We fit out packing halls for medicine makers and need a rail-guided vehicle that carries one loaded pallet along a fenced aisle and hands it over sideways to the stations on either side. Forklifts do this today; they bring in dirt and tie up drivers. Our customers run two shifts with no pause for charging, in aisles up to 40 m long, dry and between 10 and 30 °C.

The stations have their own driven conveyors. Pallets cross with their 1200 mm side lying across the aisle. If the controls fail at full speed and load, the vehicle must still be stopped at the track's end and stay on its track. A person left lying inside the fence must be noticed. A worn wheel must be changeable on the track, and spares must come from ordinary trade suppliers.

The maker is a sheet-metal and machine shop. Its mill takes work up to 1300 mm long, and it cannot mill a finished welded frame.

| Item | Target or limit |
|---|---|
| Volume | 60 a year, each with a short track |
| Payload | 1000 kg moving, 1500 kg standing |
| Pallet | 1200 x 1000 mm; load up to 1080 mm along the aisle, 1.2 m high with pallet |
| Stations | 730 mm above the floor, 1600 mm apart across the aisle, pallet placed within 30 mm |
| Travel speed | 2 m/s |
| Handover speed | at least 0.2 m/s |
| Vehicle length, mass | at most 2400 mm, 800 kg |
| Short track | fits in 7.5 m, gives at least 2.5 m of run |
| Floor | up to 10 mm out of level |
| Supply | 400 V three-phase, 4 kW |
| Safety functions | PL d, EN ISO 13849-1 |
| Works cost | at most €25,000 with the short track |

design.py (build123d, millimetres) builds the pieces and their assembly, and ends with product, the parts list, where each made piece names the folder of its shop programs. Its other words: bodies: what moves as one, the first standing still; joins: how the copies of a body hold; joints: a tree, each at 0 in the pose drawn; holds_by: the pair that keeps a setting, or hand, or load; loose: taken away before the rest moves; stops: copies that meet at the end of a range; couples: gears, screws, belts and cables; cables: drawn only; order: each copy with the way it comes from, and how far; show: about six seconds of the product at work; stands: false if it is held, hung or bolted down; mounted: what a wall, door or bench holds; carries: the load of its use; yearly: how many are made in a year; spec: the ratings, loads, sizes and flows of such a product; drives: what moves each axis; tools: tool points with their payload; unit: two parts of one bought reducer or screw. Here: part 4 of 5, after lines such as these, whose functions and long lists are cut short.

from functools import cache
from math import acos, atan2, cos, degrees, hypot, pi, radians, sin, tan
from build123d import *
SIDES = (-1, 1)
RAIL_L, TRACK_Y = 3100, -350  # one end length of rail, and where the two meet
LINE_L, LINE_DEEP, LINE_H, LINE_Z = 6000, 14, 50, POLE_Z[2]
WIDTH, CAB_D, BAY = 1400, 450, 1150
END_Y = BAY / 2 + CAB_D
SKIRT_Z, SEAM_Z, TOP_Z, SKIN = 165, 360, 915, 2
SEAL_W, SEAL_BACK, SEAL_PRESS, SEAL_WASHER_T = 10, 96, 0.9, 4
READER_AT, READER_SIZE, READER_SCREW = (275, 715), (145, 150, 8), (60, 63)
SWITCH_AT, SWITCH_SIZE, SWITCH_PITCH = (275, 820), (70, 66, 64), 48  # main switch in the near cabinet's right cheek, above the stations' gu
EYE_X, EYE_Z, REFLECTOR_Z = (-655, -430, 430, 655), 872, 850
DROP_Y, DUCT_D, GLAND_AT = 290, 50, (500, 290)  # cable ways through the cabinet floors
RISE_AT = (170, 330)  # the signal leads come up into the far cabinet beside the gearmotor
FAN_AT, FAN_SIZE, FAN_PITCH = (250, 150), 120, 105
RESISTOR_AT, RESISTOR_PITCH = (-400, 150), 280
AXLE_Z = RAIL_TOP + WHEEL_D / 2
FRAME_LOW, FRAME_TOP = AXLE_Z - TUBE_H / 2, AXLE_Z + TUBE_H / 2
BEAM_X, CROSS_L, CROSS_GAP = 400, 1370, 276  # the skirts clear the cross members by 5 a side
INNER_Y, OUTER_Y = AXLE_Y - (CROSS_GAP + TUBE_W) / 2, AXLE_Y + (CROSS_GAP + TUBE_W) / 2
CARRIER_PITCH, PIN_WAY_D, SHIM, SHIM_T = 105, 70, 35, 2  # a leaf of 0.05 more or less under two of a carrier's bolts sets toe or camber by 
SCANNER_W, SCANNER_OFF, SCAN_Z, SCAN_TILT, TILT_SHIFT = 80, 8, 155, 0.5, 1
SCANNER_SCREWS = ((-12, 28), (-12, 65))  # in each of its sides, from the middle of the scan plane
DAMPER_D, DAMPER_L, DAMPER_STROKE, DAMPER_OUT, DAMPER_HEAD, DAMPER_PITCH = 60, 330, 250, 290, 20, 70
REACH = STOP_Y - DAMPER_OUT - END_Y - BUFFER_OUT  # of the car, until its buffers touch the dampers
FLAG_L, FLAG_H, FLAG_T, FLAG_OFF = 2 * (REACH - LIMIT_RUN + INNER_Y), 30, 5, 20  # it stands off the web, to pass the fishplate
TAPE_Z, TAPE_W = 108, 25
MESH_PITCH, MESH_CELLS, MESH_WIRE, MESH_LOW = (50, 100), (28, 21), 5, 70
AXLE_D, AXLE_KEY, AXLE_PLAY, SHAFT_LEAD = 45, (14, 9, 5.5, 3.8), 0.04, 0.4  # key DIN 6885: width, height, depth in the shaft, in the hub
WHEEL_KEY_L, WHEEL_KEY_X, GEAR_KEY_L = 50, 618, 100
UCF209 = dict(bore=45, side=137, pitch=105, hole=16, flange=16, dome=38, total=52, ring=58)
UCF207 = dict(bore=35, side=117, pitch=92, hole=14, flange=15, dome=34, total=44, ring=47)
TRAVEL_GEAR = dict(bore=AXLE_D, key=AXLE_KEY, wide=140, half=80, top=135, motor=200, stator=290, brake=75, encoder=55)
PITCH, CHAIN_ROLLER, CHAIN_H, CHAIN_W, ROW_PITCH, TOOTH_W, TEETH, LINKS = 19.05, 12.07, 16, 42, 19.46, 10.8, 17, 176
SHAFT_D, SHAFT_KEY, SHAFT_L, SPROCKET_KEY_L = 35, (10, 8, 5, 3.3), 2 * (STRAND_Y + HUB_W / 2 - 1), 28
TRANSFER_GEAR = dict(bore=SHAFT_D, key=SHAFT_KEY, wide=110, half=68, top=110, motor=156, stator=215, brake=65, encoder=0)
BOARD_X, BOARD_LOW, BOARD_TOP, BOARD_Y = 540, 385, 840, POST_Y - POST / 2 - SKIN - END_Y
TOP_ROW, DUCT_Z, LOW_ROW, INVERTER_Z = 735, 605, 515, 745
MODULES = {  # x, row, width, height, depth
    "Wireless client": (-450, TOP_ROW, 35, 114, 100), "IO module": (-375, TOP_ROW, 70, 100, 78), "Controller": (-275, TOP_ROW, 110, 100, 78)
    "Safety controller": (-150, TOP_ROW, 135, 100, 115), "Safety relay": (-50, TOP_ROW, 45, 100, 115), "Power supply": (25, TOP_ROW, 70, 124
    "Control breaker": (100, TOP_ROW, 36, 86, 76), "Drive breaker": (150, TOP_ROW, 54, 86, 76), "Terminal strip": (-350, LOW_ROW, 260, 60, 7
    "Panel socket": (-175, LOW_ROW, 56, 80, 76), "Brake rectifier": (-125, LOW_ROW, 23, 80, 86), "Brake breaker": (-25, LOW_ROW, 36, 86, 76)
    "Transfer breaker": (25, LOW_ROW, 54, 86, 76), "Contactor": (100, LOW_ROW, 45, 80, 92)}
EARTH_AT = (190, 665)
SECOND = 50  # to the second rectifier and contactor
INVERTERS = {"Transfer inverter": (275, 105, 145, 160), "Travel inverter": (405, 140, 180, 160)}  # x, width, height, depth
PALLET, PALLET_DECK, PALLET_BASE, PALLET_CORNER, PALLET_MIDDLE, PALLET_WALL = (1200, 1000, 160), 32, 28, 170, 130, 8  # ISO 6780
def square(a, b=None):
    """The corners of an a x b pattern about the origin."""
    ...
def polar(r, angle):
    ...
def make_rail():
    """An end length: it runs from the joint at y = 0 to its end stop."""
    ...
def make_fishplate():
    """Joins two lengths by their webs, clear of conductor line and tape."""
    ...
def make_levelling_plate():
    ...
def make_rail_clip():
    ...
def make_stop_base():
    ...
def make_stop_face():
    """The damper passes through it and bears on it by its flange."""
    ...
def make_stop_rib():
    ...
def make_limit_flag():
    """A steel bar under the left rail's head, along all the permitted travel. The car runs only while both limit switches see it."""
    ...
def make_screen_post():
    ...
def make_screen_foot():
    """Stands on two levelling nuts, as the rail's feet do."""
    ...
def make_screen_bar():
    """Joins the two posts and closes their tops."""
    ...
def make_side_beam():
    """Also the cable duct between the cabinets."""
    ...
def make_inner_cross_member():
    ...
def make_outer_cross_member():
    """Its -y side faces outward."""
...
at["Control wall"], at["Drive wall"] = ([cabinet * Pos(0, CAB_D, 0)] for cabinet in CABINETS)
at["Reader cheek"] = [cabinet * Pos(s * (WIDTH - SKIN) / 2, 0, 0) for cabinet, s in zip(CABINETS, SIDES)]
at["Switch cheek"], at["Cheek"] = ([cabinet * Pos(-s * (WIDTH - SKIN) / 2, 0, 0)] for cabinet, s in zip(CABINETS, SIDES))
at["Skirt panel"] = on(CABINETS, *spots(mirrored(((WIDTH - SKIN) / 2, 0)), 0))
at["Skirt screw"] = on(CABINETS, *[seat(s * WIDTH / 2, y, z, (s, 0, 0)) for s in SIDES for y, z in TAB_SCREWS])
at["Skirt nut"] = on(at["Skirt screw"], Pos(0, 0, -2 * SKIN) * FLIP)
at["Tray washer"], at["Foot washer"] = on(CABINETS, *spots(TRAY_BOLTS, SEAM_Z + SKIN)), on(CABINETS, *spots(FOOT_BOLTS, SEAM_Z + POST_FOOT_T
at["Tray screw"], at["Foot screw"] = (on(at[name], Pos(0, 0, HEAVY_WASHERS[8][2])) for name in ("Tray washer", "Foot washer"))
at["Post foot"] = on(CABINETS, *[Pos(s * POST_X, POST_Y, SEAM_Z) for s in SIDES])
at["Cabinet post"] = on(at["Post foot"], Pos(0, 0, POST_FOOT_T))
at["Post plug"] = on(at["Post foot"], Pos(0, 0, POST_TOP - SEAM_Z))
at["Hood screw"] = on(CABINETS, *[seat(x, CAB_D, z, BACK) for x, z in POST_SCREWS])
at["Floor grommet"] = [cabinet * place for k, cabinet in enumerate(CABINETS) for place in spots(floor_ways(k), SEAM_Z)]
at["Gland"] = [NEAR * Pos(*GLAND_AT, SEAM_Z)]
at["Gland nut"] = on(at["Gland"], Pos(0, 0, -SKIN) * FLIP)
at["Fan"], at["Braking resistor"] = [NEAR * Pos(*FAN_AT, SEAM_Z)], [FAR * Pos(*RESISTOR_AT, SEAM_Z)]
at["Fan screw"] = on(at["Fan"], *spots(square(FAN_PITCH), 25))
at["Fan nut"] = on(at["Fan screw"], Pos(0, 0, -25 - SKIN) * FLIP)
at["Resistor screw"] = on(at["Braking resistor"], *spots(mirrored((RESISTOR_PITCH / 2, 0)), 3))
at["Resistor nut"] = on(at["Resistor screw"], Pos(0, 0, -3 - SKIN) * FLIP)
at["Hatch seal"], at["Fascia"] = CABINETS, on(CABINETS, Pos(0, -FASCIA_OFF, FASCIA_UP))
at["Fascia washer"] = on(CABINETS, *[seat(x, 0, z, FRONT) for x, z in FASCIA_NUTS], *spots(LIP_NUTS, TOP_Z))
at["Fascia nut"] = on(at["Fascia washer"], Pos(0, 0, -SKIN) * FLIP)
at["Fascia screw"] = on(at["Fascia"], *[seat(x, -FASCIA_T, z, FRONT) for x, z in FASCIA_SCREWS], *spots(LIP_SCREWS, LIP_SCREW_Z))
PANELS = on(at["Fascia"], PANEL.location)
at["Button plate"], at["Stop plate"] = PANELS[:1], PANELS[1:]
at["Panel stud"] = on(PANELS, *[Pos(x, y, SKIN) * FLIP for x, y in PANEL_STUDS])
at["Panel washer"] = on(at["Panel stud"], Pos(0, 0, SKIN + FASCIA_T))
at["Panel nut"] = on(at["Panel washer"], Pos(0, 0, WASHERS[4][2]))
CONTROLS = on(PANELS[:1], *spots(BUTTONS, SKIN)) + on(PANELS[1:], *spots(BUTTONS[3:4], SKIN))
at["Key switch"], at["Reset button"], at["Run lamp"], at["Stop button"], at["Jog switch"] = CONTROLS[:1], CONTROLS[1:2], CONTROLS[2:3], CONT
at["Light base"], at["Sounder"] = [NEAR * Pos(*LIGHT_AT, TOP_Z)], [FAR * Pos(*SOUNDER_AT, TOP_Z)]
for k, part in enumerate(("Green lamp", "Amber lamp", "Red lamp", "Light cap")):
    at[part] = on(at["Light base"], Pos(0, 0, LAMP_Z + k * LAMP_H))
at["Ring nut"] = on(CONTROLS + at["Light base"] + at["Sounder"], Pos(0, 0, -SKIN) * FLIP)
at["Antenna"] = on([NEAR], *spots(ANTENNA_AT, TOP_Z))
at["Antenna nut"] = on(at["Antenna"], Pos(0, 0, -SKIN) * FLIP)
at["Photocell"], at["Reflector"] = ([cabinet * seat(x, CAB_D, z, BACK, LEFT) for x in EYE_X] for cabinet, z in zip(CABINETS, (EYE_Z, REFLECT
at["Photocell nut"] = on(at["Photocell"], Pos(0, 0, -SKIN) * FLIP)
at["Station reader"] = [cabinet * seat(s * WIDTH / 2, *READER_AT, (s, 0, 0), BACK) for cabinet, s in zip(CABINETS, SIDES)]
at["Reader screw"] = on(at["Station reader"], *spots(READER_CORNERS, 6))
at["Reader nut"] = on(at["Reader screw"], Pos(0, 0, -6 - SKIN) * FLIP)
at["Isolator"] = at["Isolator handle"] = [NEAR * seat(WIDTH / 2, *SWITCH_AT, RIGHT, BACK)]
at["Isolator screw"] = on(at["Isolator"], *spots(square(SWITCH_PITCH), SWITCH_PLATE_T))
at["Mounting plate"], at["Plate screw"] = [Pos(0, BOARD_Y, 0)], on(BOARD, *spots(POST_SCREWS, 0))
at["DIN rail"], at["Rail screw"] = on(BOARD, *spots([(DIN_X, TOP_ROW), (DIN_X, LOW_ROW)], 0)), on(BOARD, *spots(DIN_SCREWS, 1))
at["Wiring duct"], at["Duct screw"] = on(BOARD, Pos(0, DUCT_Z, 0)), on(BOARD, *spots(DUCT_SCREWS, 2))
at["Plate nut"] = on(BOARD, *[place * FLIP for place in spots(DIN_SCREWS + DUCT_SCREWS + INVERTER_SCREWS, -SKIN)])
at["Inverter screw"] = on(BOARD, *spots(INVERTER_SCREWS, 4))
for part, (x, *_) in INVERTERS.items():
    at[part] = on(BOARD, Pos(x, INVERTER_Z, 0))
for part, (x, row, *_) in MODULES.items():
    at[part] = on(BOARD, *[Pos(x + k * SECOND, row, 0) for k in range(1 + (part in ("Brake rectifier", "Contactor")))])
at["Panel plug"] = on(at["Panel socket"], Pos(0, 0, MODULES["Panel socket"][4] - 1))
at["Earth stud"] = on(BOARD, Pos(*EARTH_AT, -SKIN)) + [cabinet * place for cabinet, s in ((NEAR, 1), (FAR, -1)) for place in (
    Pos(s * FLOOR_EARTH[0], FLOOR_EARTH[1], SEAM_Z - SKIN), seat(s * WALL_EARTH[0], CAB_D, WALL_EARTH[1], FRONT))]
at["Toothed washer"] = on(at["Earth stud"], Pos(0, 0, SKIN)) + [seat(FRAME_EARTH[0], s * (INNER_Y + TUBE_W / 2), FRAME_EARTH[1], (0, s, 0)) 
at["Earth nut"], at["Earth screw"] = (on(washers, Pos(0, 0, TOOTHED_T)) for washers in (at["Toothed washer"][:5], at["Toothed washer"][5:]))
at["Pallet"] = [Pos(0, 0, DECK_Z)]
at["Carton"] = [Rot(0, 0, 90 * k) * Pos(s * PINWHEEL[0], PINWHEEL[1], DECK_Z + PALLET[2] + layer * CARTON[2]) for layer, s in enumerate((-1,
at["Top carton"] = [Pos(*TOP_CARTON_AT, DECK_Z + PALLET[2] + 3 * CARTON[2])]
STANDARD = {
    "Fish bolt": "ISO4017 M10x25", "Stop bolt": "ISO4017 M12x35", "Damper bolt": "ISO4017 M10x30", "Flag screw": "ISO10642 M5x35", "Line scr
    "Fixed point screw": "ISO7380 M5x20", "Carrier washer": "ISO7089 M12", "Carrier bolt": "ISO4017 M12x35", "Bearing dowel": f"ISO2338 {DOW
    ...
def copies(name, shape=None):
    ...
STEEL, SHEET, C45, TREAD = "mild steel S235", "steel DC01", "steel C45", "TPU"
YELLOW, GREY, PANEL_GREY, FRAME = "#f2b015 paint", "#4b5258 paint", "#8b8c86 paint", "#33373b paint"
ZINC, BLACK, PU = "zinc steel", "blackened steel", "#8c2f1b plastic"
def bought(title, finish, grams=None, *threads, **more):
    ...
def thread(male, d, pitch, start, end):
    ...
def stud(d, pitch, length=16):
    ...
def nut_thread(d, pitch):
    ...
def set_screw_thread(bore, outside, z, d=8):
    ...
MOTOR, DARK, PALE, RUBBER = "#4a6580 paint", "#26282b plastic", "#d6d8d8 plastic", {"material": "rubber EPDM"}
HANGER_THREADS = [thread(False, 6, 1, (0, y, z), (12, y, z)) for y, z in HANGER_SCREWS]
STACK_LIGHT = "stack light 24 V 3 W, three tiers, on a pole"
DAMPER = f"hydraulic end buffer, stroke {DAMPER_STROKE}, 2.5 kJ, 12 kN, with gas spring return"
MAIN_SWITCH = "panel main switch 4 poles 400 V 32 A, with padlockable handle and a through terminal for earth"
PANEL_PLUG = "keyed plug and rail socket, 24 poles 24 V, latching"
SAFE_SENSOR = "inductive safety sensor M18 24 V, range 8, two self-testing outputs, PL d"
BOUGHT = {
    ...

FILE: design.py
    "Anchor nut": bought("flange nut DIN 6923 M12", ZINC, 22, thread(False, 12, 1.75, (0, 0, 0), (0, 0, FLANGE_NUT_H))),
    "Clip bolt": bought(f"flange bolt DIN 6921 M10x{CLIP_BOLT_L}", ZINC, 34, stud(10, 1.5, CLIP_BOLT_L)),
    "Damper": bought(DAMPER, FRAME, 5200),
    "Damper rod": bought(DAMPER, "chrome", 2200),
    "Conductor line": bought("conductor line, 5 poles 400 V 60 A, with end feed", DARK, 8000),
    "Line end cap": bought("push-on end cap of the conductor line", DARK, 22),
    "Line hanger": bought("sliding hanger of the conductor line", DARK, 15),
    "Fixed point": bought("fixed-point block of the conductor line", DARK, 4),
    "Flag spacer": bought(f"spacer sleeve 5.3 x 15 x {FLAG_OFF}", ZINC, material=STEEL),
    "Screen mesh": bought(f"welded wire mesh {MESH_PITCH[0]} x {MESH_PITCH[1]}, wire {MESH_WIRE}, cut to size", YELLOW, material=STEEL),
    "Shim pack": bought(f"slotted alignment shims {SHIM} x {SHIM} for M12, leaves of 0.05 to 1", "stainless steel", material="stainless steel 304"),
    "Barcode tape": bought(f"self-adhesive position barcode tape, {TAPE_W} wide", "white plastic", 50),
    "Collector": bought("double current collector, 5 poles 400 V 25 A", DARK, 1200, *HANGER_THREADS),
    "Barcode reader": bought("safety barcode positioning sensor 24 V 8 W, two SSI channels, PL e", "#6d3035 paint", 580, *HANGER_THREADS),
    "Rail brush": bought("nylon strip brush in its holder, 100 wide", "black plastic", 150),
    "Buffer": bought("polyurethane buffer 80 x 50 with M12 stud", "black rubber", 330, stud(12, 1.75)),
    "Buffer nut": bought("hexagon weld nut DIN 929 M12", FRAME, None, thread(False, 12, 1.75, (0, 0, 0), (0, 0, 10)), material=STEEL),
    "Limit switch": bought(SAFE_SENSOR, "nickel", 90, thread(True, 18, 1, (0, 0, LIMIT_NOSE), (0, 0, -16))),
    "Limit switch nut": bought("sensor nut M18x1", "nickel", 6, nut_thread(18, 1)),
    "Photocell": bought("retro-reflective photocell sensor M18 24 V", "black plastic", 40, stud(18, 1)),
    "Photocell nut": bought("sensor nut M18x1", "nickel", 6, nut_thread(18, 1)),
    "Reflector": bought("self-adhesive prism reflector 46 x 66", "#c9b4b4 plastic", 18),

    "Scanner": bought("safety laser scanner 24 V 4 W, with switched fields", "#26282b plastic", 450,
                      *[thread(False, 5, 0.8, (s * SCANNER_W / 2, y, z), (s * (SCANNER_W / 2 - 9), y, z)) for s in SIDES for y, z in SCANNER_SCREWS]),
    "Station reader": bought("flat RFID station reader 24 V 2 W", "#c4c4cc plastic", 250),
    "Duct grommet": bought("open grommet 50 for a 5 mm wall", "black rubber", **RUBBER),
    "Port grommet": bought("open grommet 40 for a 5 mm wall", "black rubber", **RUBBER),
    "Floor grommet": bought("open grommet 50 for 2 mm sheet", "black rubber", **RUBBER),
    "Toothed washer": bought("toothed lock washer DIN 6798 A 5.3", ZINC, material="spring steel"),
    "Hatch seal": bought(f"self-adhesive EPDM lip seal {SEAL_W} x 12, by the metre, its ends bonded", "black rubber", **RUBBER),
    "Fascia washer": bought(f"self-adhesive EPDM washer 5 x 12 x {SEAL_WASHER_T}", "black rubber", **RUBBER),
    "Post plug": bought("tube plug 40 x 40", "black plastic", 8),
    "Gland": bought("cable gland M25", PALE, 25, stud(25, 1.5, 11)),
    "Gland nut": bought("gland lock nut M25x1.5", PALE, 5, nut_thread(25, 1.5)),
    **{f"Wheel bearing {part}": bought("ball bearing 6208-2RS, 40 x 80 x 18", "steel", mass) for part, mass in (("inner", 120), ("outer", 250))},
    **{f"{name} bearing {part}": {"bought": title} for name, title in (("Roller", "BEARING 6205"), ("Idler", "BEARING 6204")) for part in ("inner", "outer")},
    **{name: bought(f"flange bearing unit {title}", "#2f5a48 paint", mass) for name, title, mass in (("Axle bearing", "UCF209", 1700), ("Shaft bearing", "UCF207", 1150))},
    **{f"{name} insert": bought(f"flange bearing unit {title}", "steel", mass, set_screw_thread(unit["bore"], unit["ring"], unit["total"] - 5))
       for name, title, unit, mass in (("Axle bearing", "UCF209", UCF209, 500), ("Shaft bearing", "UCF207", UCF207, 350))},
    **{name: bought(f"set collar DIN 705, bore {d}", BLACK, None, set_screw_thread(d, outside, width / 2, screw), material=STEEL)
       for name, (d, (outside, width, screw)) in zip(("Axle collar", "Shaft collar"), COLLARS.items())},
    **{name: bought(f"parallel key DIN 6885 A {key[0]}x{key[1]}x{length}", "steel", material=C45) for name, key, length in (
        ("Travel gear key", AXLE_KEY, GEAR_KEY_L), ("Wheel key", AXLE_KEY, WHEEL_KEY_L), ("Transfer gear key", SHAFT_KEY, GEAR_KEY_L), ("Sprocket key", SHAFT_KEY, SPROCKET_KEY_L))},
    "Circlip": bought("circlip DIN 472 52x2", BLACK, material="spring steel", flexible=True),
    "Pin circlip": bought("circlip DIN 471 40x1.75", BLACK, material="spring steel", flexible=True),
    **{name: bought(f"heavy washer DIN 6340 M{d}", ZINC, material=STEEL) for name, d in (("Tray washer", 8), ("Foot washer", 8), ("Deck washer", 12), ("Roller washer", 12))},
    "Torque bush": bought("bonded rubber and steel bush 12 x 40 x 30", "black rubber", 90),
    "Chain": bought(f"duplex roller chain 12B-2 with straight plates, {LINKS} links", "steel", 8500),
    "Fan": bought("filter fan 24 V 4 W, 120 x 120, with guards", "black plastic", 250),
    "Braking resistor": bought("braking resistor 75 ohm 400 W in an aluminium case, with thermal switch", "aluminium", 1100),
    "Key switch": bought("key switch 22 mm, 24 V, four modes", "chrome", 60, stud(22, 1)),
    "Reset button": bought("push button 22 mm, 24 V", "chrome", 40, stud(22, 1)),
    "Run lamp": bought("LED pilot lamp 22 mm, 24 V 0.5 W", "#2fe08a plastic", 25, stud(22, 1)),
    "Stop button": bought("emergency stop button 22 mm, 24 V, two contacts", "#7c2422 plastic", 60, stud(22, 1)),
    "Jog switch": bought("selector switch 22 mm, 24 V, spring return", "black plastic", 40, stud(22, 1)),
    "Sounder": bought("panel sounder 22 mm, 24 V 0.5 W", DARK, 30, stud(22, 1)),
    "Ring nut": bought("panel ring nut M22x1", "black plastic", 4, nut_thread(22, 1)),
    "Light base": bought(STACK_LIGHT, "#e6e2d8 plastic", 150, stud(22, 1)),
    **{name: bought(STACK_LIGHT, f"{colour} plastic", 40) for name, colour in (("Green lamp", "#2c9a5c"), ("Amber lamp", "#f0a81c"), ("Red lamp", "#c8402c"), ("Light cap", "#e6e2d8"))},
    "Antenna": bought("rod antenna 2.4 and 5 GHz with bulkhead base", "black plastic", 40, stud(10, 0.75, 12)),
    "DIN rail": bought("top-hat rail EN 60715 35 x 7.5", ZINC, 220),
    "Wiring duct": bought("slotted wiring duct 50 x 70", "#9a9d9f plastic", 450),
    "Travel inverter": bought("frequency inverter 400 V 3 kW 7.1 A with heat sink, fan, encoder input, brake chopper, safe torque off and a control supply input for 24 V", "#3a4046 plastic", 2200),
    "Transfer inverter": bought("frequency inverter 400 V 0.75 kW 2.3 A with heat sink, fan, safe torque off and a control supply input for 24 V", "#3a4046 plastic", 1300),
    "Wireless client": bought("wireless LAN client 24 V 4 W", "#55636e plastic", 250),
    "IO module": bought("field-bus input and output module 24 V 3 W, 16 + 16", "#55636e plastic", 310),
    "Controller": bought("programmable controller 24 V 12 W", "#55636e plastic", 420),
    "Safety controller": bought("modular safety controller 24 V 9 W, 32 safe inputs, 12 safe outputs, speed and position monitor with encoder supply, encoder output and SSI inputs, PL e", "#e8c020 plastic", 700),
    "Safety relay": bought("two-channel safety relay 24 V 3 W, PL d", "#e8c020 plastic", 300),
    "Power supply": bought("power supply 230 V to 24 V 10 A", "aluminium", 1000),
    "Control breaker": bought("circuit breaker 2 poles 230 V 6 A", PALE, 240),
    "Drive breaker": bought("circuit breaker 3 poles 400 V 16 A", PALE, 360),
    "Transfer breaker": bought("circuit breaker 3 poles 400 V 6 A", PALE, 360),
    "Brake breaker": bought("circuit breaker 2 poles 400 V 1 A", PALE, 240),
    "Isolator": bought(MAIN_SWITCH, PALE, 260, *[thread(False, 4, 0.7, (x, y, -SKIN), (x, y, -SKIN - 12)) for x, y in square(SWITCH_PITCH)]),
    "Isolator handle": bought(MAIN_SWITCH, "#c0281e plastic", 60),
    "Panel socket": bought(PANEL_PLUG, "#9a9d9f plastic", 150),
    "Panel plug": bought(PANEL_PLUG, DARK, 60),
    "Terminal strip": bought("double-level terminal strip, 96 ways with earth and fuse terminals", "#9a9d9f plastic", 900),
    "Brake rectifier": bought("brake rectifier 400 V 1.5 A with 24 V input", PALE, 120),
    "Contactor": bought("contactor 400 V 18 A, 24 V coil, mirror contacts", "#55595c plastic", 480),
    "Pallet": bought("plastic pallet 1200 x 1000", "#3a68a4 plastic", 18000, prop=True),
    "Carton": bought("filled carton 660 x 420 x 253", "#b08d5c paint", 20000, prop=True),
    "Top carton": bought("filled carton 600 x 400 x 260", "#b08d5c paint", 18000, prop=True),
    **{name: {"bought": title} for name, title in STANDARD.items()},
    "Fascia screw": bought(STANDARD["Fascia screw"], BLACK),
    "Skirt screw": bought(STANDARD["Skirt screw"], GREY),
    "Panel stud": bought(STANDARD["Panel stud"], PANEL_GREY),
}


def each(name, *numbers):
    """The names of all copies of a piece, or of those numbered."""
    return [f"{name}-{k}" for k in numbers or range(1, len(at[name]) + 1)]


def every(*names):
    return [copy for name in names for copy in each(name)]


def share(name, k, of):
    """The numbers of the k-th of so many equal shares of a piece's copies, counting from 1."""
    size = len(at[name]) // of
    return range((k - 1) * size + 1, k * size + 1)


def pairs(many, few, how):
    """Joins the copies of one piece, share by share, to those of another."""
    return [[copy, other, how] for k, other in enumerate(few, 1) for copy in many[(k - 1) * len(many) // len(few):k * len(many) // len(few)]]


def axis_of(place):
    return [round(v, 4) + 0.0 for v in Plane(place).z_dir]


def put(names, way, travel=60):
    return [{"put": names, "from": list(way), "travel": travel}]


def fit(name, *numbers, sense=1, travel=None):
    """Puts copies on along their own z: a screw from its head's side, a ring from its free side."""
    ways = {}
    length = STANDARD.get(name, "").partition("x")[2]
    for copy in each(name, *numbers):
        ways.setdefault(tuple(sense * v + 0.0 for v in axis_of(at[name][int(copy.rpartition("-")[2]) - 1])), []).append(copy)
    return [step for way, names in ways.items() for step in put(names, way, travel or max(float(length or 0) + 5, 20))]


def fit_round(name, travel, side, *numbers):
    """As fit(), where the room is short: they come from that side to their axis."""
    return [{"put": step["put"], "path": [[travel * v for v in step["from"]], list(side)]} for step in fit(name, *numbers)]


def group(name, *steps):
    return [{"group": name, "steps": [step for some in steps for step in some]}]


def first(*names):
    return [{"put": list(names)}]


def unit(name):
    return [copy for part in at if part.startswith(name) and BOUGHT.get(part, {}).get("bought", "").startswith("helical") for copy in each(part)]


def rings(name, k):
    return [f"{name} bearing inner-{k}", f"{name} bearing outer-{k}"]


def bearing_pair(name, k, middle):
    """The two bearings of the k-th hub, one from each side, and what lies between them."""
    one, other = (put(rings(name, n), axis_of(at[f"{name} bearing inner"][n - 1]), 40) for n in (2 * k - 1, 2 * k))
    return one + fit(middle, k, sense=-1, travel=60) + other


def earth_stud(k):
    return fit("Earth stud", k, sense=-1) + fit("Toothed washer", k) + fit("Earth nut", k)


def hatch_seal(k):
    return put([f"Hatch seal-{k}"], (FRONT, BACK)[k - 1], 120) + fit("Fascia washer", *share("Fascia washer", k, 2))


def spin(name, place, on="car"):
    return {"name": name, "type": "hinge", "on": on, "moves": name, "at": list(place.position), "axis": axis_of(place)}


ORDER = [
    *group("chassis", first("Inner cross member-1"), put(each("Side beam"), BACK), put(["Inner cross member-2"], BACK), put(each("Idler plate"), FRONT), put(each("Axle plate"), BACK),
           put(["Outer cross member-1"], FRONT), put(["Outer cross member-2"], BACK), put(each("Torque lug"), UP, 120), put(each("Roller pad"), DOWN),
           put(each("Deck post"), UP), put(each("Post cap"), UP), put(each("Tray boss"), UP), put(each("Buffer nut", 1, 4), LEFT, 120), put(each("Buffer nut", 2, 3), RIGHT, 120)),
    *[step for k, name in enumerate(("Travel", "Transfer"), 1) for step in group(
        f"{name} drive", first(*unit(name)), fit("Torque arm", k), fit("Torque bush", k, travel=40), fit("Arm bolt", *share("Arm bolt", k, 2)))],
    *group("axle", first("Travel shaft-1"), fit("Travel gear key"), put(["@Travel drive"], LEFT, 380), fit("Axle collar", 1, travel=200), fit("Axle collar", 2, travel=1000), fit("Axle collar screw"),
           *[put([f"Axle bearing-{k}", f"Axle bearing insert-{k}"], way, 170) for k, way in ((1, LEFT), (2, RIGHT))], fit("Bearing set screw", 1, 2)),
    *[step for k in (1, 2) for step in (
        *group(f"drive wheel {k}", first(f"Drive wheel-{k}"), [{"put": [f"Drive tyre-{k}"], "in_place": "poured"}]),
        *group(f"idler wheel {k}", first(f"Idler wheel-{k}"), [{"put": [f"Idler tyre-{k}"], "in_place": "poured"}], bearing_pair("Wheel", k, "Wheel sleeve")))],
    *[step for k in range(1, 5) for step in group(
        f"guide roller {k}", first(f"Guide roller-{k}"), [{"put": [f"Roller tyre-{k}"], "in_place": "poured"}], put(rings("Roller", k), DOWN, 30), put([f"Circlip-{k}"], DOWN, 10), put([f"Eccentric bush-{k}"], UP, 30))],
    *[step for k in range(1, 9) for step in group(
        f"idler {k}", first(f"Idler sprocket-{k}"), bearing_pair("Idler", k, "Idler pin"), fit("Idler spacer", 2 * k - 1, 2 * k))],
    *[step for k in range(1, 5) for step in group(
        f"beam side {k}", first(f"Beam plate-{k}"), put([f"Jack block-{k}", *each("Foot gusset", *share("Foot gusset", k, 4))], (0, FACES[k - 1][1], 0), 100),
        fit("Guide stud", *share("Guide stud", 5 - k, 2), sense=-1) if k > 2 else [])],
    *[step for k in range(1, 4) for step in group(f"joist {k}", first(f"Deck joist-{k}"), put([f"Joist plate-{2 * k - 1}"], BACK), put([f"Joist plate-{2 * k}"], FRONT))],
    *[step for k in (1, 2) for step in (
        *group(f"bearing plate {k}", first(f"Drive plate-{k}"), put([f"Shaft bearing-{k}", f"Shaft bearing insert-{k}"], axis_of(at["Shaft bearing"][k - 1])),
               *[fit(name, *share(name, k, 2)) for name in ("Shaft bearing washer", "Shaft bearing bolt")]),
        *group(f"bearer {k}", first(f"Chain bearer-{k}"), fit("Wear strip", k), fit("Strip screw", *share("Strip screw", k, 2))),
        *group(f"side cover {k}", first(f"Side cover-{k}"), fit("Lid nut", *share("Lid nut", k, 2))))],
    *group("deck", first("Transfer shaft-1"), fit("Transfer gear key"), put(["@Transfer drive"], FRONT, 280), fit("Shaft collar", travel=660), fit("Shaft collar screw"), fit("Torque spacer"),
           put(["@bearing plate 1"], FRONT, 120), put(["@bearing plate 2"], BACK, 120), fit("Bearing set screw", 3, 4), fit("Torque washer", 2), fit("Transfer torque bolt"),
           put(["@beam side 1"], FRONT, 120), *[put([f"@joist {k}"], BACK) for k in range(1, 4)], put(["@beam side 2"], BACK, 120),
           fit("Drive plate bolt"), put(each("Cross tie"), DOWN, 30), fit("Tie bolt"),
           fit("Sprocket key"), put(["Drive sprocket-1"], FRONT), put(["Drive sprocket-2"], BACK), fit("Sprocket screw", travel=42),
           *[put([f"@idler {k}"], FRONT if k < 5 else BACK) for k in range(1, 9)], fit_round("Snub bolt", 80, (0, 0, 200)),
           fit("Pin washer"), fit("Pin bolt", 1, 2), fit("Jack boss", 1, 2), fit("Take-up bolt", 1, 2),
           put(["@bearer 1"], FRONT), put(["@bearer 2"], BACK), put(each("Return shoe", 1, 2), FRONT), put(each("Return shoe", 3, 4), BACK),
           fit_round("Beam bolt", 140, (-450, 0, 0), 1, 3, 5, 7), fit_round("Beam bolt", 140, (450, 0, 0), 2, 4, 6, 8), fit_round("Joist bolt", 130, (0, 0, 120)),
           [{"put": each("Chain"), "in_place": "threaded"}],  # led round open, and closed with a connecting link
           put(["@beam side 3"], FRONT), put(["@beam side 4"], BACK), fit("Beam nut"), fit("Joist nut"), fit("Pin plate"), fit("Pin bolt", *range(3, 9)), fit("Jack boss", 3, 4), fit("Take-up bolt", 3, 4),
           fit("Jack nut"), fit("Jack screw"), put(["Chain guard-1"], FRONT, 80), put(["Chain guard-2"], BACK, 80), fit("Guard screw"),
           *[[{"put": [f"Pallet guide-{k}"], "path": [[0, 8 * s, 0], [0, 0, -23], [0, 100 * s, 0]]}] for k, s in ((1, 1), (2, -1))], fit("Guide washer"), fit("Guide nut")),
    *group("collector", first("Hanger-1"), put(each("Collector"), RIGHT), fit("Hanger screw", 1, 2)),
    *group("barcode reader", first("Hanger-2"), put(each("Barcode reader"), LEFT), fit("Hanger screw", 3, 4)),
    *[step for k in (1, 2) for step in group(
        f"limit switch {k}", first(f"Limit bracket-{k}"), fit("Limit switch", k, travel=50), fit("Limit switch nut", *share("Limit switch nut", k, 2), travel=45))],
    *group("control base", first("Control skirt-1"), fit("Skirt nut", *share("Skirt nut", 1, 2)), fit("Fan nut"), earth_stud(2), fit("Floor grommet", 1, 2), fit("Gland"), fit("Gland nut"), fit("Fan"), fit("Fan screw")),
    *group("drive base", first("Drive skirt-1"), fit("Skirt nut", *share("Skirt nut", 2, 2)), fit("Resistor nut"), earth_stud(4), fit("Floor grommet", 3, 4), fit("Braking resistor"), fit("Resistor screw")),
    *[step for k in range(1, 5) for step in group(f"post {k}", first(f"Post foot-{k}"), fit("Cabinet post", k), fit("Post plug", k))],
    *group("electrics", first("Mounting plate-1"), fit("Plate nut"), earth_stud(1), fit("DIN rail"), fit("Rail screw"), fit("Wiring duct"), fit("Duct screw"),
           *[fit(name) for name in INVERTERS], fit("Inverter screw"), *[fit(name) for name in MODULES], fit("Panel plug")),
    *group("control hood", first("Control hood-1"), put(["Reader cheek-1"], LEFT), put(["Switch cheek-1"], RIGHT), put(["Control wall-1"], BACK), fit("Fascia nut", *share("Fascia nut", 1, 2)),
           fit("Reader nut", 1, 2, 3, 4), earth_stud(3), hatch_seal(1), fit("Photocell", travel=50), fit("Photocell nut", travel=45),
           put(every("Light base", "Green lamp", "Amber lamp", "Red lamp", "Light cap"), UP), fit("Ring nut", 8, travel=25), fit("Antenna"), fit("Antenna nut"), fit("Station reader", 1), fit("Reader screw", 1, 2, 3, 4),
           fit("Isolator handle", travel=30), fit("Isolator", sense=-1, travel=30), fit("Isolator screw")),
    *group("drive hood", first("Drive hood-1"), put(["Reader cheek-2"], LEFT), put(["Cheek-1"], RIGHT), put(["Drive wall-1"], FRONT), fit("Fascia nut", *share("Fascia nut", 2, 2)),
           fit("Reader nut", 5, 6, 7, 8), earth_stud(5), hatch_seal(2), fit("Reflector"),
           fit("Sounder", travel=50), fit("Ring nut", 9, travel=45), fit("Station reader", 2), fit("Reader screw", 5, 6, 7, 8)),
    *group("button panel", first("Button plate-1"), fit("Panel stud", 1, 2, 3, 4, sense=-1), *[fit(name, travel=50) for name in ("Key switch", "Reset button", "Run lamp", "Jog switch")], fit("Stop button", 1, travel=50), fit("Ring nut", *range(1, 7), travel=45)),
    *group("stop panel", first("Stop plate-1"), fit("Panel stud", 5, 6, 7, 8, sense=-1), fit("Stop button", 2, travel=50), fit("Ring nut", 7, travel=45)),
    *[step for k, panel in ((1, "@button panel"), (2, "@stop panel")) for step in group(
        f"fascia {k}", first(f"Fascia-{k}"), put([panel], axis_of(PANELS[k - 1]), 80), fit("Panel washer", *share("Panel washer", k, 2)), fit("Panel nut", *share("Panel nut", k, 2)))],
    *[step for k in (1, 2) for step in group(f"scanner {k}", first(f"Scanner bracket-{k}"), put([f"Scanner-{k}"], DOWN, 80), fit("Scanner screw", *share("Scanner screw", k, 2)))],
    # The grommets at the side beams' mouths go in through the cross members' open ends
    *group("vehicle", first("@chassis"), fit_round("Duct grommet", 20, (-330, 0, 0), 3, 8), fit_round("Duct grommet", 20, (330, 0, 0), 4, 7),
           fit("Duct grommet", 1, 2, 5, 6), fit("Port grommet"), fit("Toothed washer", 6, 7), fit("Earth screw"),
           put(each("Hook"), DOWN, 160), fit("Hook bolt"), put(["@scanner 1"], DOWN, 120), put(["@scanner 2"], DOWN, 120), fit("Bracket screw"),
           fit("Shim pack", sense=-1), fit("Pin carrier", sense=-1), fit("Carrier washer"), fit("Carrier bolt"), fit("Wheel pin", travel=40), fit("Stub washer"), fit("Stub bolt"),
           put(["@axle"], UP, 200), fit("Bearing dowel", sense=-1),
           fit_round("Axle bearing bolt", 40, (0, 0, -150), 1, 2, 5, 6), fit_round("Axle bearing bolt", 40, (0, 0, 150), 3, 4, 7, 8), fit("Torque washer", 1), fit("Travel torque bolt"), fit("Wheel key"),
           *[put([f"@guide roller {k}"], DOWN) for k in range(1, 5)], fit("Roller washer"), fit("Roller bolt"), put(each("Rail brush"), DOWN), fit("Brush screw"),
           put(["@collector"], DOWN), put(["@barcode reader"], DOWN), put(["@limit switch 1"], DOWN), put(["@limit switch 2"], DOWN), fit("Hanger bolt"),
           put(["@deck"], UP, 260), fit_round("Deck bolt", 60, (0, -150, 0), 1, 2), fit_round("Deck bolt", 60, (0, 150, 0), 3, 4), fit("Deck washer", travel=30), fit("Deck nut", travel=30),
           *[[{"put": [f"@side cover {k}"], "path": [[35 * s, 0, 0], [0, 0, -170], [300 * s, 0, 0]]}] for k, s in ((1, 1), (2, -1))], fit("Cover screw"),
           [{"put": [copy], "path": [[0, -place.position.Y / 5, 0], [-place.position.X / 5, 0, 0]]} for copy, place in zip(each("Cover tab screw"), at["Cover tab screw"])], fit("Deck lid", travel=80), fit("Lid screw"),
           put(["@control base"], UP, 250), put(["@drive base"], UP, 680), *[put([f"@post {k}"], UP) for k in range(1, 5)], fit("Foot washer"), fit("Foot screw"), put(["@electrics"], FRONT), fit("Plate screw"),
           put(["@control hood"], UP, 520), put(["@drive hood"], UP, 520), fit("Hood screw"), fit("Tray washer"), fit("Tray screw"),
           put(["@fascia 1"], FRONT, 150), put(["@fascia 2"], BACK, 150), fit("Fascia screw"), fit("Buffer"),
           # The wheels go on last, through the skirts' open sides, as they do when a tyre is changed
           *[put([f"@{name} wheel {k}"], way, 120) for name in ("drive", "idler") for k, way in ((1, LEFT), (2, RIGHT))], fit("Wheel cap"), fit("Cap bolt"), fit("Wheel bolt"), fit("Pin circlip", travel=40),
           put(each("Skirt panel", 1, 4), LEFT), put(each("Skirt panel", 2, 3), RIGHT), fit("Skirt screw")),
    *[step for k in range(1, 5) for step in group(f"end stop {k}", first(f"Stop base-{k}"), fit("Stop face", k), fit("Stop rib", *share("Stop rib", k, 4)))],
    *[step for k, way in ((1, BACK), (2, FRONT)) for step in group(
        f"screen {k}", first(f"Screen mesh-{k}"), put(each("Screen post", *share("Screen post", k, 2)), way), fit("Screen foot", *share("Screen foot", k, 2), sense=-1), fit("Screen bar", k))],
    *first(*each("Anchor")), *fit("Levelling plate", travel=60), *fit("Anchor nut", *range(1, 2 * len(FEET) + 1), travel=30), *fit("Rail", 1, 3, travel=60), *fit("Rail", 2, 4, travel=60), *put(each("Fishplate"), RIGHT, 30), *fit("Fish bolt"),

    *put(each("Rail clip"), UP, 35), *fit("Clip bolt", travel=32), *put(each("Line hanger"), LEFT), *fit("Line screw"), *put(each("Conductor line"), BACK, LINE_L + 200),
    *put(each("Fixed point"), LEFT, 20), *fit("Fixed point screw"), *put(each("Barcode tape"), RIGHT), *fit("Flag spacer"), *put(each("Limit flag"), RIGHT), *fit("Flag screw"),
    *put(["@vehicle"], FRONT, RAIL_L - TRACK_Y + END_Y + 100), *put(each("Line end cap"), FRONT, 140),
    *[step for k in range(1, 5) for step in put([f"@end stop {k}"], UP)], *fit("Stop bolt"),
    *[step for k in range(1, 5) for step in put([f"Damper-{k}", f"Damper rod-{k}"], axis_of(at["Damper"][k - 1]), DAMPER_L + 20)], *fit("Damper bolt"),
    # The screens come last, as the vehicle runs in over their place
    *put(["@screen 1"], UP), *put(["@screen 2"], UP), *fit("Anchor nut", *range(2 * len(FEET) + 1, len(at["Anchor nut"]) + 1), travel=30),
    *put(each("Pallet"), RIGHT, 1400), *[step for layer in (1, 2, 3) for step in fit("Carton", *share("Carton", layer, 3))], *fit("Top carton"),
]

JOINS = [
    # MAG fillet welds
    *[[beam, member, "weld"] for beam in each("Side beam") for member in each("Inner cross member")],
    *[[plate, f"{member} cross member-{k}", "weld"] for k, name in ((1, "Idler plate"), (2, "Axle plate")) for plate in each(name) for member in ("Inner", "Outer")],
    *pairs(each("Roller pad"), each("Outer cross member"), "weld"), *pairs(each("Buffer nut"), each("Outer cross member"), "weld"), ["Torque lug-1", "Outer cross member-2", "weld"],
    *pairs(each("Deck post", 2, 3, 1, 4), each("Side beam"), "weld"), *pairs(each("Post cap"), each("Deck post"), "weld"),
    *pairs(each("Tray boss", 1, 2, 7, 8), each("Outer cross member"), "weld"), *pairs(each("Tray boss", 3, 4, 5, 6, 9, 10, 11, 12), each("Inner cross member"), "weld"),
    *pairs(each("Stop face"), each("Stop base"), "weld"), *pairs(each("Stop rib"), each("Stop base"), "weld"), *pairs(each("Stop rib"), each("Stop face"), "weld"),
    *pairs(each("Jack block"), each("Beam plate"), "weld"), *pairs(each("Foot gusset"), each("Beam plate"), "weld"), *pairs(each("Joist plate"), each("Deck joist"), "weld"),
    *pairs(each("Cabinet post"), each("Post foot"), "weld"),
    *pairs(each("Screen post"), each("Screen foot"), "weld"), *pairs(each("Screen post"), each("Screen bar"), "weld"), *pairs(each("Screen post"), each("Screen mesh"), "weld"),
    # TIG corner seams, ground flush
    *[[side, f"{end} {part}-1", "weld"] for end, sides in (("Control", ("Switch cheek-1", "Reader cheek-1")), ("Drive", ("Cheek-1", "Reader cheek-2"))) for side in sides for part in ("hood", "wall")],
    *[[f"{end} wall-1", f"{end} hood-1", "weld"] for end in ("Control", "Drive")],
    *[join for tyre, core in (("Drive tyre", "Drive wheel"), ("Idler tyre", "Idler wheel"), ("Roller tyre", "Guide roller")) for join in pairs(each(tyre), each(core), "overmould")],
    *[join for part, hub in (("Wheel bearing outer", "Idler wheel"), ("Roller bearing outer", "Guide roller"), ("Idler bearing outer", "Idler sprocket"), ("Torque bush", "Torque arm"), ("Lid nut", "Side cover"),
                               ("Resistor nut", "Drive skirt"), ("Fan nut", "Control skirt"), ("Plate nut", "Mounting plate"), ("Reader nut", "Reader cheek"), ("Post plug", "Cabinet post"),
                               ("Bearing dowel", "Axle plate"), ("Line end cap", "Conductor line"))
      for join in pairs(each(part), each(hub), "press")],
    *pairs(each("Fascia nut"), every("Control hood", "Drive hood"), "press"), *pairs(each("Panel stud"), every("Button plate", "Stop plate"), "press"),
    *pairs(each("Earth stud"), every("Mounting plate", "Control skirt", "Control wall", "Drive skirt", "Drive wall"), "press"),
    *pairs(each("Skirt nut"), every("Control skirt", "Drive skirt"), "press"), *pairs(each("Guide stud"), each("Beam plate", 4, 3), "press"),
    *pairs(each("Circlip"), each("Guide roller"), "snap"), *pairs(each("Pin circlip"), each("Wheel pin"), "snap"),
    *[[copy, f"DIN rail-{1 + (MODULES[name][1] == LOW_ROW)}", "snap"] for name in MODULES for copy in each(name)],
    *[["Barcode tape-1", rail, "glue"] for rail in each("Rail", 1, 2)], *pairs(each("Reflector"), each("Drive wall"), "glue"), *pairs(each("Hatch seal"), every("Control hood", "Drive hood"), "glue"),
    *pairs(each("Carton", 1, 2, 3, 4), each("Pallet"), "rests"),
    *[[f"Carton-{4 * layer + k + 1}", f"Carton-{4 * (layer - 1) + n % 4 + 1}", "rests"] for layer, turn in ((1, 1), (2, -1)) for k in range(4) for n in (k, k + turn)],
    *[["Top carton-1", copy, "rests"] for copy in each("Carton", 9, 10, 11, 12)],
]

TRACK = every("Rail", "Fishplate", "Fish bolt", "Levelling plate", "Rail clip", "Clip bolt", "Anchor", "Anchor nut", "Stop base", "Stop face", "Stop rib", "Stop bolt", "Damper", "Damper bolt",
              "Limit flag", "Flag spacer", "Flag screw", "Conductor line", "Line end cap", "Line hanger", "Line screw", "Fixed point", "Fixed point screw", "Barcode tape",
              "Screen post", "Screen foot", "Screen bar", "Screen mesh")
MOVING = {
    "drive axle": every("Travel shaft", "Travel hollow shaft", "Travel gear key", "Wheel key", "Drive wheel", "Drive tyre", "Wheel cap", "Cap bolt", "Wheel bolt", "Axle bearing insert",
                        "Axle collar", "Axle collar screw") + each("Bearing set screw", 1, 2),
    "travel rotor": each("Travel rotor"),
    **{f"idler wheel {k}": [f"Idler wheel-{k}", f"Idler tyre-{k}", *each("Wheel bearing outer", 2 * k - 1, 2 * k)] for k in (1, 2)},
    **{f"guide roller {k}": [f"{name}-{k}" for name in ("Guide roller", "Roller tyre", "Roller bearing outer", "Circlip")] for k in range(1, 5)},
    "transfer": every("Transfer shaft", "Transfer hollow shaft", "Transfer gear key", "Sprocket key", "Drive sprocket", "Sprocket screw", "Shaft bearing insert",
                      "Shaft collar", "Shaft collar screw") + each("Bearing set screw", 3, 4),
    "transfer rotor": each("Transfer rotor"),
    **{f"idler {k}": [f"Idler sprocket-{k}", *each("Idler bearing outer", 2 * k - 1, 2 * k)] for k in range(1, 9)},
    "load": every("Pallet", "Carton", "Top carton"),
    **{f"damper {k}": each("Damper rod", k) for k in range(1, 5)},
}
CAR = [copy for copy in every(*at) if copy not in TRACK and not any(copy in body for body in MOVING.values())]
TRAVEL = [TRACK_Y + s * REACH for s in SIDES]  # on two lengths of rail; a site's track is as long as its aisle
TRANSFER = PALLET[0] / 2 + WIDTH / 2


def lead(d, finish, *corners):
    """A cable on the car from its first point to its last, bent at 3.3 diameters round the corners between."""
    points = [Vector(c) for c in corners]
    ways = [(b - a).normalized() for a, b in zip(points, points[1:])]
    through = [(points[0], ways[0])]
    for corner, come, go in zip(points[1:], ways, ways[1:]):
        reach = max(3.3 * d * tan(radians(come.get_angle(go) / 2)), d)
        through += [(corner - come * reach, come), (corner + go * reach, go)]
    through.append((points[-1], ways[-1]))
    return {"d": d, "finish": finish, "through": [["car", [round(v, 1) for v in p], [round(v, 3) for v in way]] for p, way in through]}


def terminal(name, side, deep, dx=0):
    """A point on top of (side = 1) or under a module or inverter, so deep in front of the mounting plate."""
    if name in INVERTERS:
        x, _, h, _ = INVERTERS[name]
        return x + dx, BOARD_Y - deep, INVERTER_Z + side * (h - 34) / 2
    x, row, _, h, _ = MODULES[name]
    return x + dx, BOARD_Y - deep, row + side * h / 2


def over(point, z):
    return point[0], point[1], z


def wire(d, finish, a, b, z=None):
    """From terminal to terminal, straight or by a level run at z."""
    return lead(d, finish, a, *([over(a, z), over(b, z)] if z else []), b)


def spot(place, x, y, z):
    return tuple((place * Pos(x, y, z)).position)


def beam_way(side, lane):
    """The corners of a lane down through the near floor, along a side beam and up to the far floor."""
    x, y, z = side * BEAM_X + lane[0], END_Y - DROP_Y - lane[1], AXLE_Z + lane[1]
    return (x, -y, z), (x, y, z)


POWER, MOTOR_LEAD, SIGNAL, BUS, EARTH = "black rubber", "#e07018 plastic", "#7d8185 plastic", "#6a3f9b plastic", "#7fb52a plastic"
POWER_WAYS = [beam_way(1, polar(12, 42 + 72 * k)) for k in range(5)]
LANES = {  # of the signal leads in the left grommets and beam: a ring of nine round one
    **{name: polar(15, 40 * k) for k, name in enumerate(("encoder", "far reader", "sounder", "far stop", "resistor", "far limit", "near limit", "barcode", "near scanner"))},
    "far scanner": (0, 0)}
TRAVEL_BOX, TRANSFER_BOX = ([spot(at[f"{name} stator"][0], terminal_box(g)[0] - 14, s * 25, terminal_box(g)[1]) for s in SIDES] for name, g in (("Travel", TRAVEL_GEAR), ("Transfer", TRANSFER_GEAR)))
ENCODER_PLUG = spot(at["Travel encoder"][0], 45, 0, TRAVEL_GEAR["top"] + TRAVEL_GEAR["stator"] + TRAVEL_GEAR["brake"] + 40)
UNDER_RUN, LOW_RUN, LINK_RUN, HIGH_RUN, ROOF_RUN = FRAME_LOW - 18, BOARD_LOW + 13, LOW_ROW - 75, BOARD_TOP - 20, TOP_Z - 23


def from_inverter(way):
    return over(way[0], terminal("Travel inverter", -1, 0)[2]), *way


def from_rectifier(k, way):
    start = terminal("Brake rectifier", -1, 62, k * SECOND)
    return start, over(start, LOW_RUN + 8 * k), (start[0] + 60, start[1] - 35 + 10 * k, LOW_RUN + 8 * k), over(way[0], LOW_RUN + 8 * k), way[0]


def from_strip(name):
    """From the terminal strip to over the lane's place in the near floor. The further it goes, the higher it runs."""
    x, y = LANES[name]
    row = 1 + (y < -1) - (y > 1)
    start = terminal("Terminal strip", -1, 20 + 20 * row, 4 * x - BEAM_X - MODULES["Terminal strip"][0])
    return start, over(start, LOW_RUN + 20 * row), below(name, LOW_RUN + 20 * row)


def from_monitor(name, dx, z):
    """From the safety controller's speed and position monitor, down in front of the lower row, to over the lane's place in the near floor."""
    start = terminal("Safety controller", -1, 96, dx)
    return start, over(start, z), below(name, z)


def below(name, z):
    return over(beam_way(-1, LANES[name])[0], z)


def to_far_end(name, x=None):
    """Down and along the left beam; then inboard, ahead of the gearmotor, as far as x or to under the far floor's grommet."""
    lane, (near, far) = LANES[name], beam_way(-1, LANES[name])
    y = END_Y - RISE_AT[1] - lane[0]
    return near, (far[0], y, far[2]), (-RISE_AT[0] - lane[1] if x is None else x, y, far[2])


def up_far_end(name, z):
    return *to_far_end(name), over(to_far_end(name)[-1], z)


def from_behind(place, depth=BARREL, straight=45):
    """Out of the back of a panel device."""
    return spot(place, 0, 0, -depth), spot(place, 0, 0, -depth - straight)


def into(place, depth=BARREL, straight=45):
    return from_behind(place, depth, straight)[::-1]


def into_sensor(place):
    """Under a cross member from the wheels' side, and down behind the bracket into an M18 sensor."""
    (x, y, z), end = into(place)
    return (x, y * (1 + 65 / INNER_Y), UNDER_RUN), (x, y, UNDER_RUN), (x, y, z), end


def into_scanner(place):
    return from_behind(place, -SCANNER_PLUG_Z, -80)[::-1]


def pole(side, x):
    """A terminal on top of (side = 1) or under the main switch."""
    return spot(at["Isolator"][0], x, side * SWITCH_SIZE[1] / 2, -SWITCH_SIZE[2] / 2)


def panel_lead(place, way):
    """From a control to its way in the panel plug, by a hanging loop: the fascia comes 300 away before it has to be unplugged."""
    start, behind = from_behind(place)
    x, y, z = spot(at["Panel plug"][0], 7 * (way - 2.5), 0, PLUG_L)
    return lead(4, SIGNAL, start, behind, (x, behind[1], 420), (x, y - 75, 420), (x, y - 75, z), (x, y, z))


def down_to(z, *target):
    return over(terminal(*target), z), terminal(*target)


STUD_TIPS = [spot(place, 0, 0, 12) for place in at["Earth stud"]]


def cabinet_earth(k):
    """From a skirt's stud to its hood, and down through the right grommet to the chassis."""
    (x, y, top), wall, frame = *STUD_TIPS[1 + 2 * k:3 + 2 * k], spot(at["Earth screw"][k], 0, 0, 5)
    drop, z = beam_way(1, (0, 0))[k], top - 1
    return (lead(4, EARTH, (x + 2.5, y, z), (wall[0], y, z), (wall[0], y, wall[2]), wall),
            lead(4, EARTH, (x, y, top), (x, y, 390), (drop[0] + 18, y, 390), over(drop, 390), over(drop, 325), (frame[0], drop[1], 325), (frame[0], drop[1], frame[2]), frame))


# Rails:  400 V three-phase with N and PE, fused 25 A by the site: conductor line, collector, main switch. All else lies behind the main switch.
#         400 V, 16 A: drive breaker, two contactors in series; behind the second, the travel inverter, the transfer breaker (6 A) and the brake breaker (1 A).
#         PE passes the main switch unswitched to the mounting plate's stud, and from there by 4 mm2 to both skirts, both hoods and the chassis.
#         230 V, 6 A: control breaker to the power supply. 24 V, 10 A: power supply to the terminal strip, and by its fuses to all controls and sensors.
#         Both inverters take their control supply from that 24 V, so they stay on the bus while the contactors are open.
# Travel motor (6.4 A, 10 A peak) and braking resistor: travel inverter, 4 x 1.5 and 3 x 1.5 mm2. Transfer motor (1.9 A): transfer inverter, 4 x 1.5 mm2.
# Brakes (0.3 A each): one rectifier each, fed by the brake breaker and switched by the IO module. Power leads run in the right beam.
# Encoder and barcode reader: safety controller, which feeds both ahead of the contactors and checks one against the other.
#         It passes the encoder's signal on to the travel inverter, and the position to the controller.
# Safety controller, an input pair each: two stop buttons, two scanners, two limit switches, the resistor's thermal switch, key, reset and jog.
#         On a trip it watches the inverters ramp down, or else cuts at once: it sets their safe torque off and drops the safety relay, and so both contactors and brakes.
#         At every place on the track it holds the car under the brake's curve, which falls from 2 to 0.4 m/s over the last 2300 before a limit. A lost position is a trip.
#         So is a limit switch that sees no steel: at the flag's end, or with the flag missing, the bracket knocked or the gap grown.
#         With the key at "hand" and a jog switch held, the car may leave a limit at 0.1 m/s, away from the end only.
#         It gives the leading scanner a field as long as the stop from the present speed. The track is fenced; the scanners back the fence up.
# Field bus: controller to wireless client, IO module, safety controller and both inverters; its serial port, by the terminal strip, to the station readers.
# The site's fused feed and the rails' earth come to the line's end feed. They, the cable ties, ring lugs and the sensors' plugs aren't drawn
CABLES = [
    # Collector to the main switch's line side, and earth
    lead(12, POWER, spot(at["Collector"][0], 20, -50, 105), (GLAND_AT[0], GLAND_AT[1] - END_Y, 105), (GLAND_AT[0], GLAND_AT[1] - END_Y, 560), over(pole(-1, 0), 700), pole(-1, 0)),
    lead(4, EARTH, pole(-1, 28), over(pole(-1, 28), EARTH_AT[1] - 20), *[(x, BOARD_Y - 9, EARTH_AT[1] - 20) for x in (BOARD_X, EARTH_AT[0])], (EARTH_AT[0], BOARD_Y - 9, EARTH_AT[1] - 2.5)),
    lead(4, EARTH, STUD_TIPS[0], (EARTH_AT[0], STUD_TIPS[1][1], EARTH_AT[1]), (EARTH_AT[0], STUD_TIPS[1][1], 420), over(STUD_TIPS[1], 420), STUD_TIPS[1]),
    *[cable for k in (0, 1) for cable in cabinet_earth(k)],
    # The main switch's switched side to the tops of both breakers
    *[wire(7, POWER, pole(1, x), terminal(name, 1, 28), ROOF_RUN) for x, name in ((10, "Drive breaker"), (-10, "Control breaker"))],
    # Drive breaker, down through the first contactor and up through the second
    wire(7, POWER, terminal("Drive breaker", -1, 20), terminal("Contactor", 1, 20), DUCT_Z),
    wire(7, POWER, terminal("Contactor", -1, 30), terminal("Contactor", -1, 30, SECOND), LINK_RUN),
    # From the top of the second contactor to all three branches
    wire(7, POWER, terminal("Contactor", 1, 56, SECOND), terminal("Travel inverter", -1, 56, -30), DUCT_Z),
    *[wire(7, POWER, terminal("Contactor", 1, deep, SECOND), terminal(name, 1, deep), DUCT_Z - 12) for name, deep in (("Transfer breaker", 46), ("Brake breaker", 36))],
    wire(7, POWER, terminal("Transfer breaker", -1, 40), terminal("Transfer inverter", -1, 40, -25), LINK_RUN - 15),
    wire(5, POWER, terminal("Brake breaker", -1, 48), terminal("Brake rectifier", -1, 48, SECOND), LINK_RUN),
    wire(5, POWER, terminal("Brake rectifier", -1, 30, SECOND), terminal("Brake rectifier", -1, 30), LINK_RUN),
    # 230 V and 24 V
    wire(5, POWER, terminal("Control breaker", -1, 50), terminal("Power supply", -1, 50, 25), DUCT_Z + 14),
    wire(6, SIGNAL, terminal("Power supply", -1, 56, -25), terminal("Terminal strip", 1, 56, 125), DUCT_Z),
    *[wire(6, SIGNAL, terminal(name, -1, 40, dx), terminal("Terminal strip", 1, 40, MODULES[name][0] + dx - MODULES["Terminal strip"][0]))
      for name, dx in (("Wireless client", 0), ("IO module", -25), ("IO module", 0), ("Controller", -25))],
    *[wire(4, SIGNAL, terminal("Terminal strip", 1, deep, x), terminal(name, -1, deep, dx), DUCT_Z - 7)  # the inverters' control supply
      for name, deep, x, dx in (("Transfer inverter", 50, 100, 25), ("Travel inverter", 33, 125, -5))],
    *[wire(4, SIGNAL, terminal("IO module", -1, 16 + 6 * k, 25), terminal("Brake rectifier", 1, 16 + 6 * k, k * SECOND), DUCT_Z) for k in (0, 1)],
    wire(4, SIGNAL, terminal("Controller", -1, 28, 25), terminal("Panel socket", 1, 28), DUCT_Z),
    # Safety controller: its supply and inputs, 25 cores each; the panel; the relay and the contactors' coils and mirror contacts; safe torque off; the encoder's signal
    *[wire(7, SIGNAL, terminal("Safety controller", -1, deep, dx), terminal("Terminal strip", 1, deep, x), DUCT_Z) for deep, dx, x in ((34, -50, 100), (47, 0, 75))],
    wire(6, SIGNAL, terminal("Safety controller", -1, 39, -25), terminal("Panel socket", 1, 39)),
    wire(5, SIGNAL, terminal("Safety controller", 1, 60, 50), terminal("Safety relay", 1, 60), HIGH_RUN),
    *[wire(4, SIGNAL, terminal("Safety relay", -1, deep), terminal("Contactor", 1, deep, k * SECOND), DUCT_Z) for k, deep in enumerate((28, 64))],
    *[wire(4, SIGNAL, terminal("Safety controller", 1, deep, dx), terminal(name, 1, deep), BOARD_TOP + 10) for name, deep, dx in (("Transfer inverter", 76, 25), ("Travel inverter", 88, 0))],
    wire(5, BUS, terminal("Safety controller", 1, 98, -25), terminal("Travel inverter", 1, 98, 30), BOARD_TOP + 10),
    # Field bus
    wire(5, BUS, terminal("Wireless client", 1, 24), terminal("Controller", 1, 24, -40), HIGH_RUN),
    wire(5, BUS, terminal("IO module", 1, 14, 20), terminal("Controller", 1, 14, -25), HIGH_RUN),
    wire(5, BUS, terminal("Controller", -1, 56), terminal("Terminal strip", 1, 56, MODULES["Controller"][0] - MODULES["Terminal strip"][0])),
    wire(5, BUS, terminal("Controller", 1, 34, 25), terminal("Safety controller", 1, 34, -50), HIGH_RUN),
    wire(5, BUS, terminal("Controller", 1, 20, 40), terminal("Transfer inverter", 1, 60, -30), BOARD_TOP + 4),
    wire(5, BUS, terminal("Transfer inverter", 1, 60, 30), terminal("Travel inverter", 1, 60, -30), BOARD_TOP + 4),
    # Motors, brakes and resistor
    lead(12, MOTOR_LEAD, *from_inverter(POWER_WAYS[0]), over(POWER_WAYS[0][1], TRAVEL_BOX[1][2]), (270, *TRAVEL_BOX[1][1:]), TRAVEL_BOX[1]),
    lead(8, MOTOR_LEAD, *from_inverter(POWER_WAYS[4]), over(POWER_WAYS[4][1], 445), spot(at["Braking resistor"][0], 0, 4, 85), spot(at["Braking resistor"][0], 0, 4, 40)),
    lead(6, POWER, *from_rectifier(0, POWER_WAYS[1]), POWER_WAYS[1][1], over(POWER_WAYS[1][1], 470), (270, TRAVEL_BOX[0][1], 470), (170, *TRAVEL_BOX[0][1:]), TRAVEL_BOX[0]),
    lead(10, MOTOR_LEAD, terminal("Transfer inverter", -1, 100), over(terminal("Transfer inverter", -1, 100), 540), over(POWER_WAYS[2][0], 450), POWER_WAYS[2][0],
         *[(x, 0, POWER_WAYS[2][0][2]) for x in (POWER_WAYS[2][0][0], TRANSFER_BOX[1][0])], (TRANSFER_BOX[1][0], 0, TRANSFER_BOX[1][2]), TRANSFER_BOX[1]),
    lead(6, POWER, *from_rectifier(1, POWER_WAYS[3]), *[(x, y, POWER_WAYS[3][0][2]) for x, y in ((POWER_WAYS[3][0][0], 0), (300, 0), (TRANSFER_BOX[0][0], 30))],
         (TRANSFER_BOX[0][0], 30, TRANSFER_BOX[0][2]), TRANSFER_BOX[0]),

    # Sensors and devices at the far end
    lead(7, BUS, *from_monitor("encoder", 50, LOW_RUN), *up_far_end("encoder", ENCODER_PLUG[2]), (-520, 680, ENCODER_PLUG[2]), (-520, *ENCODER_PLUG[1:]), ENCODER_PLUG),
    lead(5, SIGNAL, *from_strip("far stop"), *up_far_end("far stop", 850), (-150, 790, 850), (-150, 790, 600), over(into(at["Stop button"][1])[0], 600), *into(at["Stop button"][1])),
    lead(5, SIGNAL, *from_strip("sounder"), *up_far_end("sounder", 830), *into(at["Sounder"][0])),
    lead(5, SIGNAL, *from_strip("far reader"), *up_far_end("far reader", READER_AT[1]), (-604, 683, READER_AT[1]), *into(at["Station reader"][1], 16, 80)),
    lead(5, SIGNAL, *from_strip("resistor"), *up_far_end("resistor", 400), *[spot(at["Braking resistor"][0], RESISTOR_PITCH / 2 + x, 0, 22) for x in (60, -15)]),  # its thermal switch
    lead(6, SIGNAL, *from_strip("far scanner"), *to_far_end("far scanner", -100), (-60, 720, 315), *into_scanner(at["Scanner"][1])),
    lead(5, SIGNAL, *from_strip("far limit"), *to_far_end("far limit")[:2], (-440, 700, UNDER_RUN), *into_sensor(at["Limit switch"][1])),
    # Sensors under the near cabinet
    lead(5, SIGNAL, *from_strip("near limit"), below("near limit", UNDER_RUN), *into_sensor(at["Limit switch"][0])),
    lead(6, SIGNAL, *from_strip("near scanner"), below("near scanner", 315), *into_scanner(at["Scanner"][0])),
    lead(6, BUS, *from_monitor("barcode", -60, LINK_RUN + 15), below("barcode", 140), spot(at["Barcode reader"][0], 21, -120, 140), spot(at["Barcode reader"][0], 21, -54, 140)),
    # Devices on the near hood and fascia
    lead(6, SIGNAL, *from_behind(at["Light base"][0], 20, 39), (-560, -690, 856), *down_to(856, "IO module", 1, 58, -25)),
    *[lead(4, POWER, *from_behind(place, 12, 58 + 10 * k), *down_to(TOP_Z - 70 - 10 * k, "Wireless client", 1, 66 + 14 * k)) for k, place in enumerate(at["Antenna"])],
    *[lead(4, SIGNAL, *from_behind(place, straight=out), *down_to(EYE_Z, name, 1, deep, dx)) for place, (out, name, deep, dx) in zip(at["Photocell"], (
        (48, "IO module", 44, -10), (36, "IO module", 32, 10), (75, "Controller", 44, 25), (95, "Controller", 54, 10)))],
    lead(5, SIGNAL, *from_behind(at["Station reader"][0], 16, 110), (-574, -750, 568), *down_to(568, "Terminal strip", 1, 48, -120)),
    *[panel_lead(place, way) for place, way in zip(CONTROLS, (0, 1, 3, 5, 2, 4))],
    lead(4, SIGNAL, spot(at["Fan"][0], -FAN_SIZE / 2, 0, 14), spot(at["Fan"][0], -FAN_SIZE, 0, 14), (-240, -720, 374), *down_to(400, "Terminal strip", -1, 40, 110)),
]


if __name__ == "__main__":
    assembly = Compound(children=[
        *copies("Rail", make_rail()),  # Rail
        *copies("Fishplate", make_fishplate()),  # Fishplate
        *copies("Levelling plate", make_levelling_plate()),  # Levelling plate
        *copies("Rail clip", make_rail_clip()),  # Rail clip
        *copies("Stop base", make_stop_base()),  # Stop base
        *copies("Stop face", make_stop_face()),  # Stop face
        *copies("Stop rib", make_stop_rib()),  # Stop rib
        *copies("Limit flag", make_limit_flag()),  # Limit flag
        *copies("Screen post", make_screen_post()),  # Screen post
        *copies("Screen foot", make_screen_foot()),  # Screen foot
        *copies("Screen bar", make_screen_bar()),  # Screen bar
        *copies("Side beam", make_side_beam()),  # Side beam
        *copies("Inner cross member", make_inner_cross_member()),  # Inner cross member
        *copies("Outer cross member", make_outer_cross_member()),  # Outer cross member
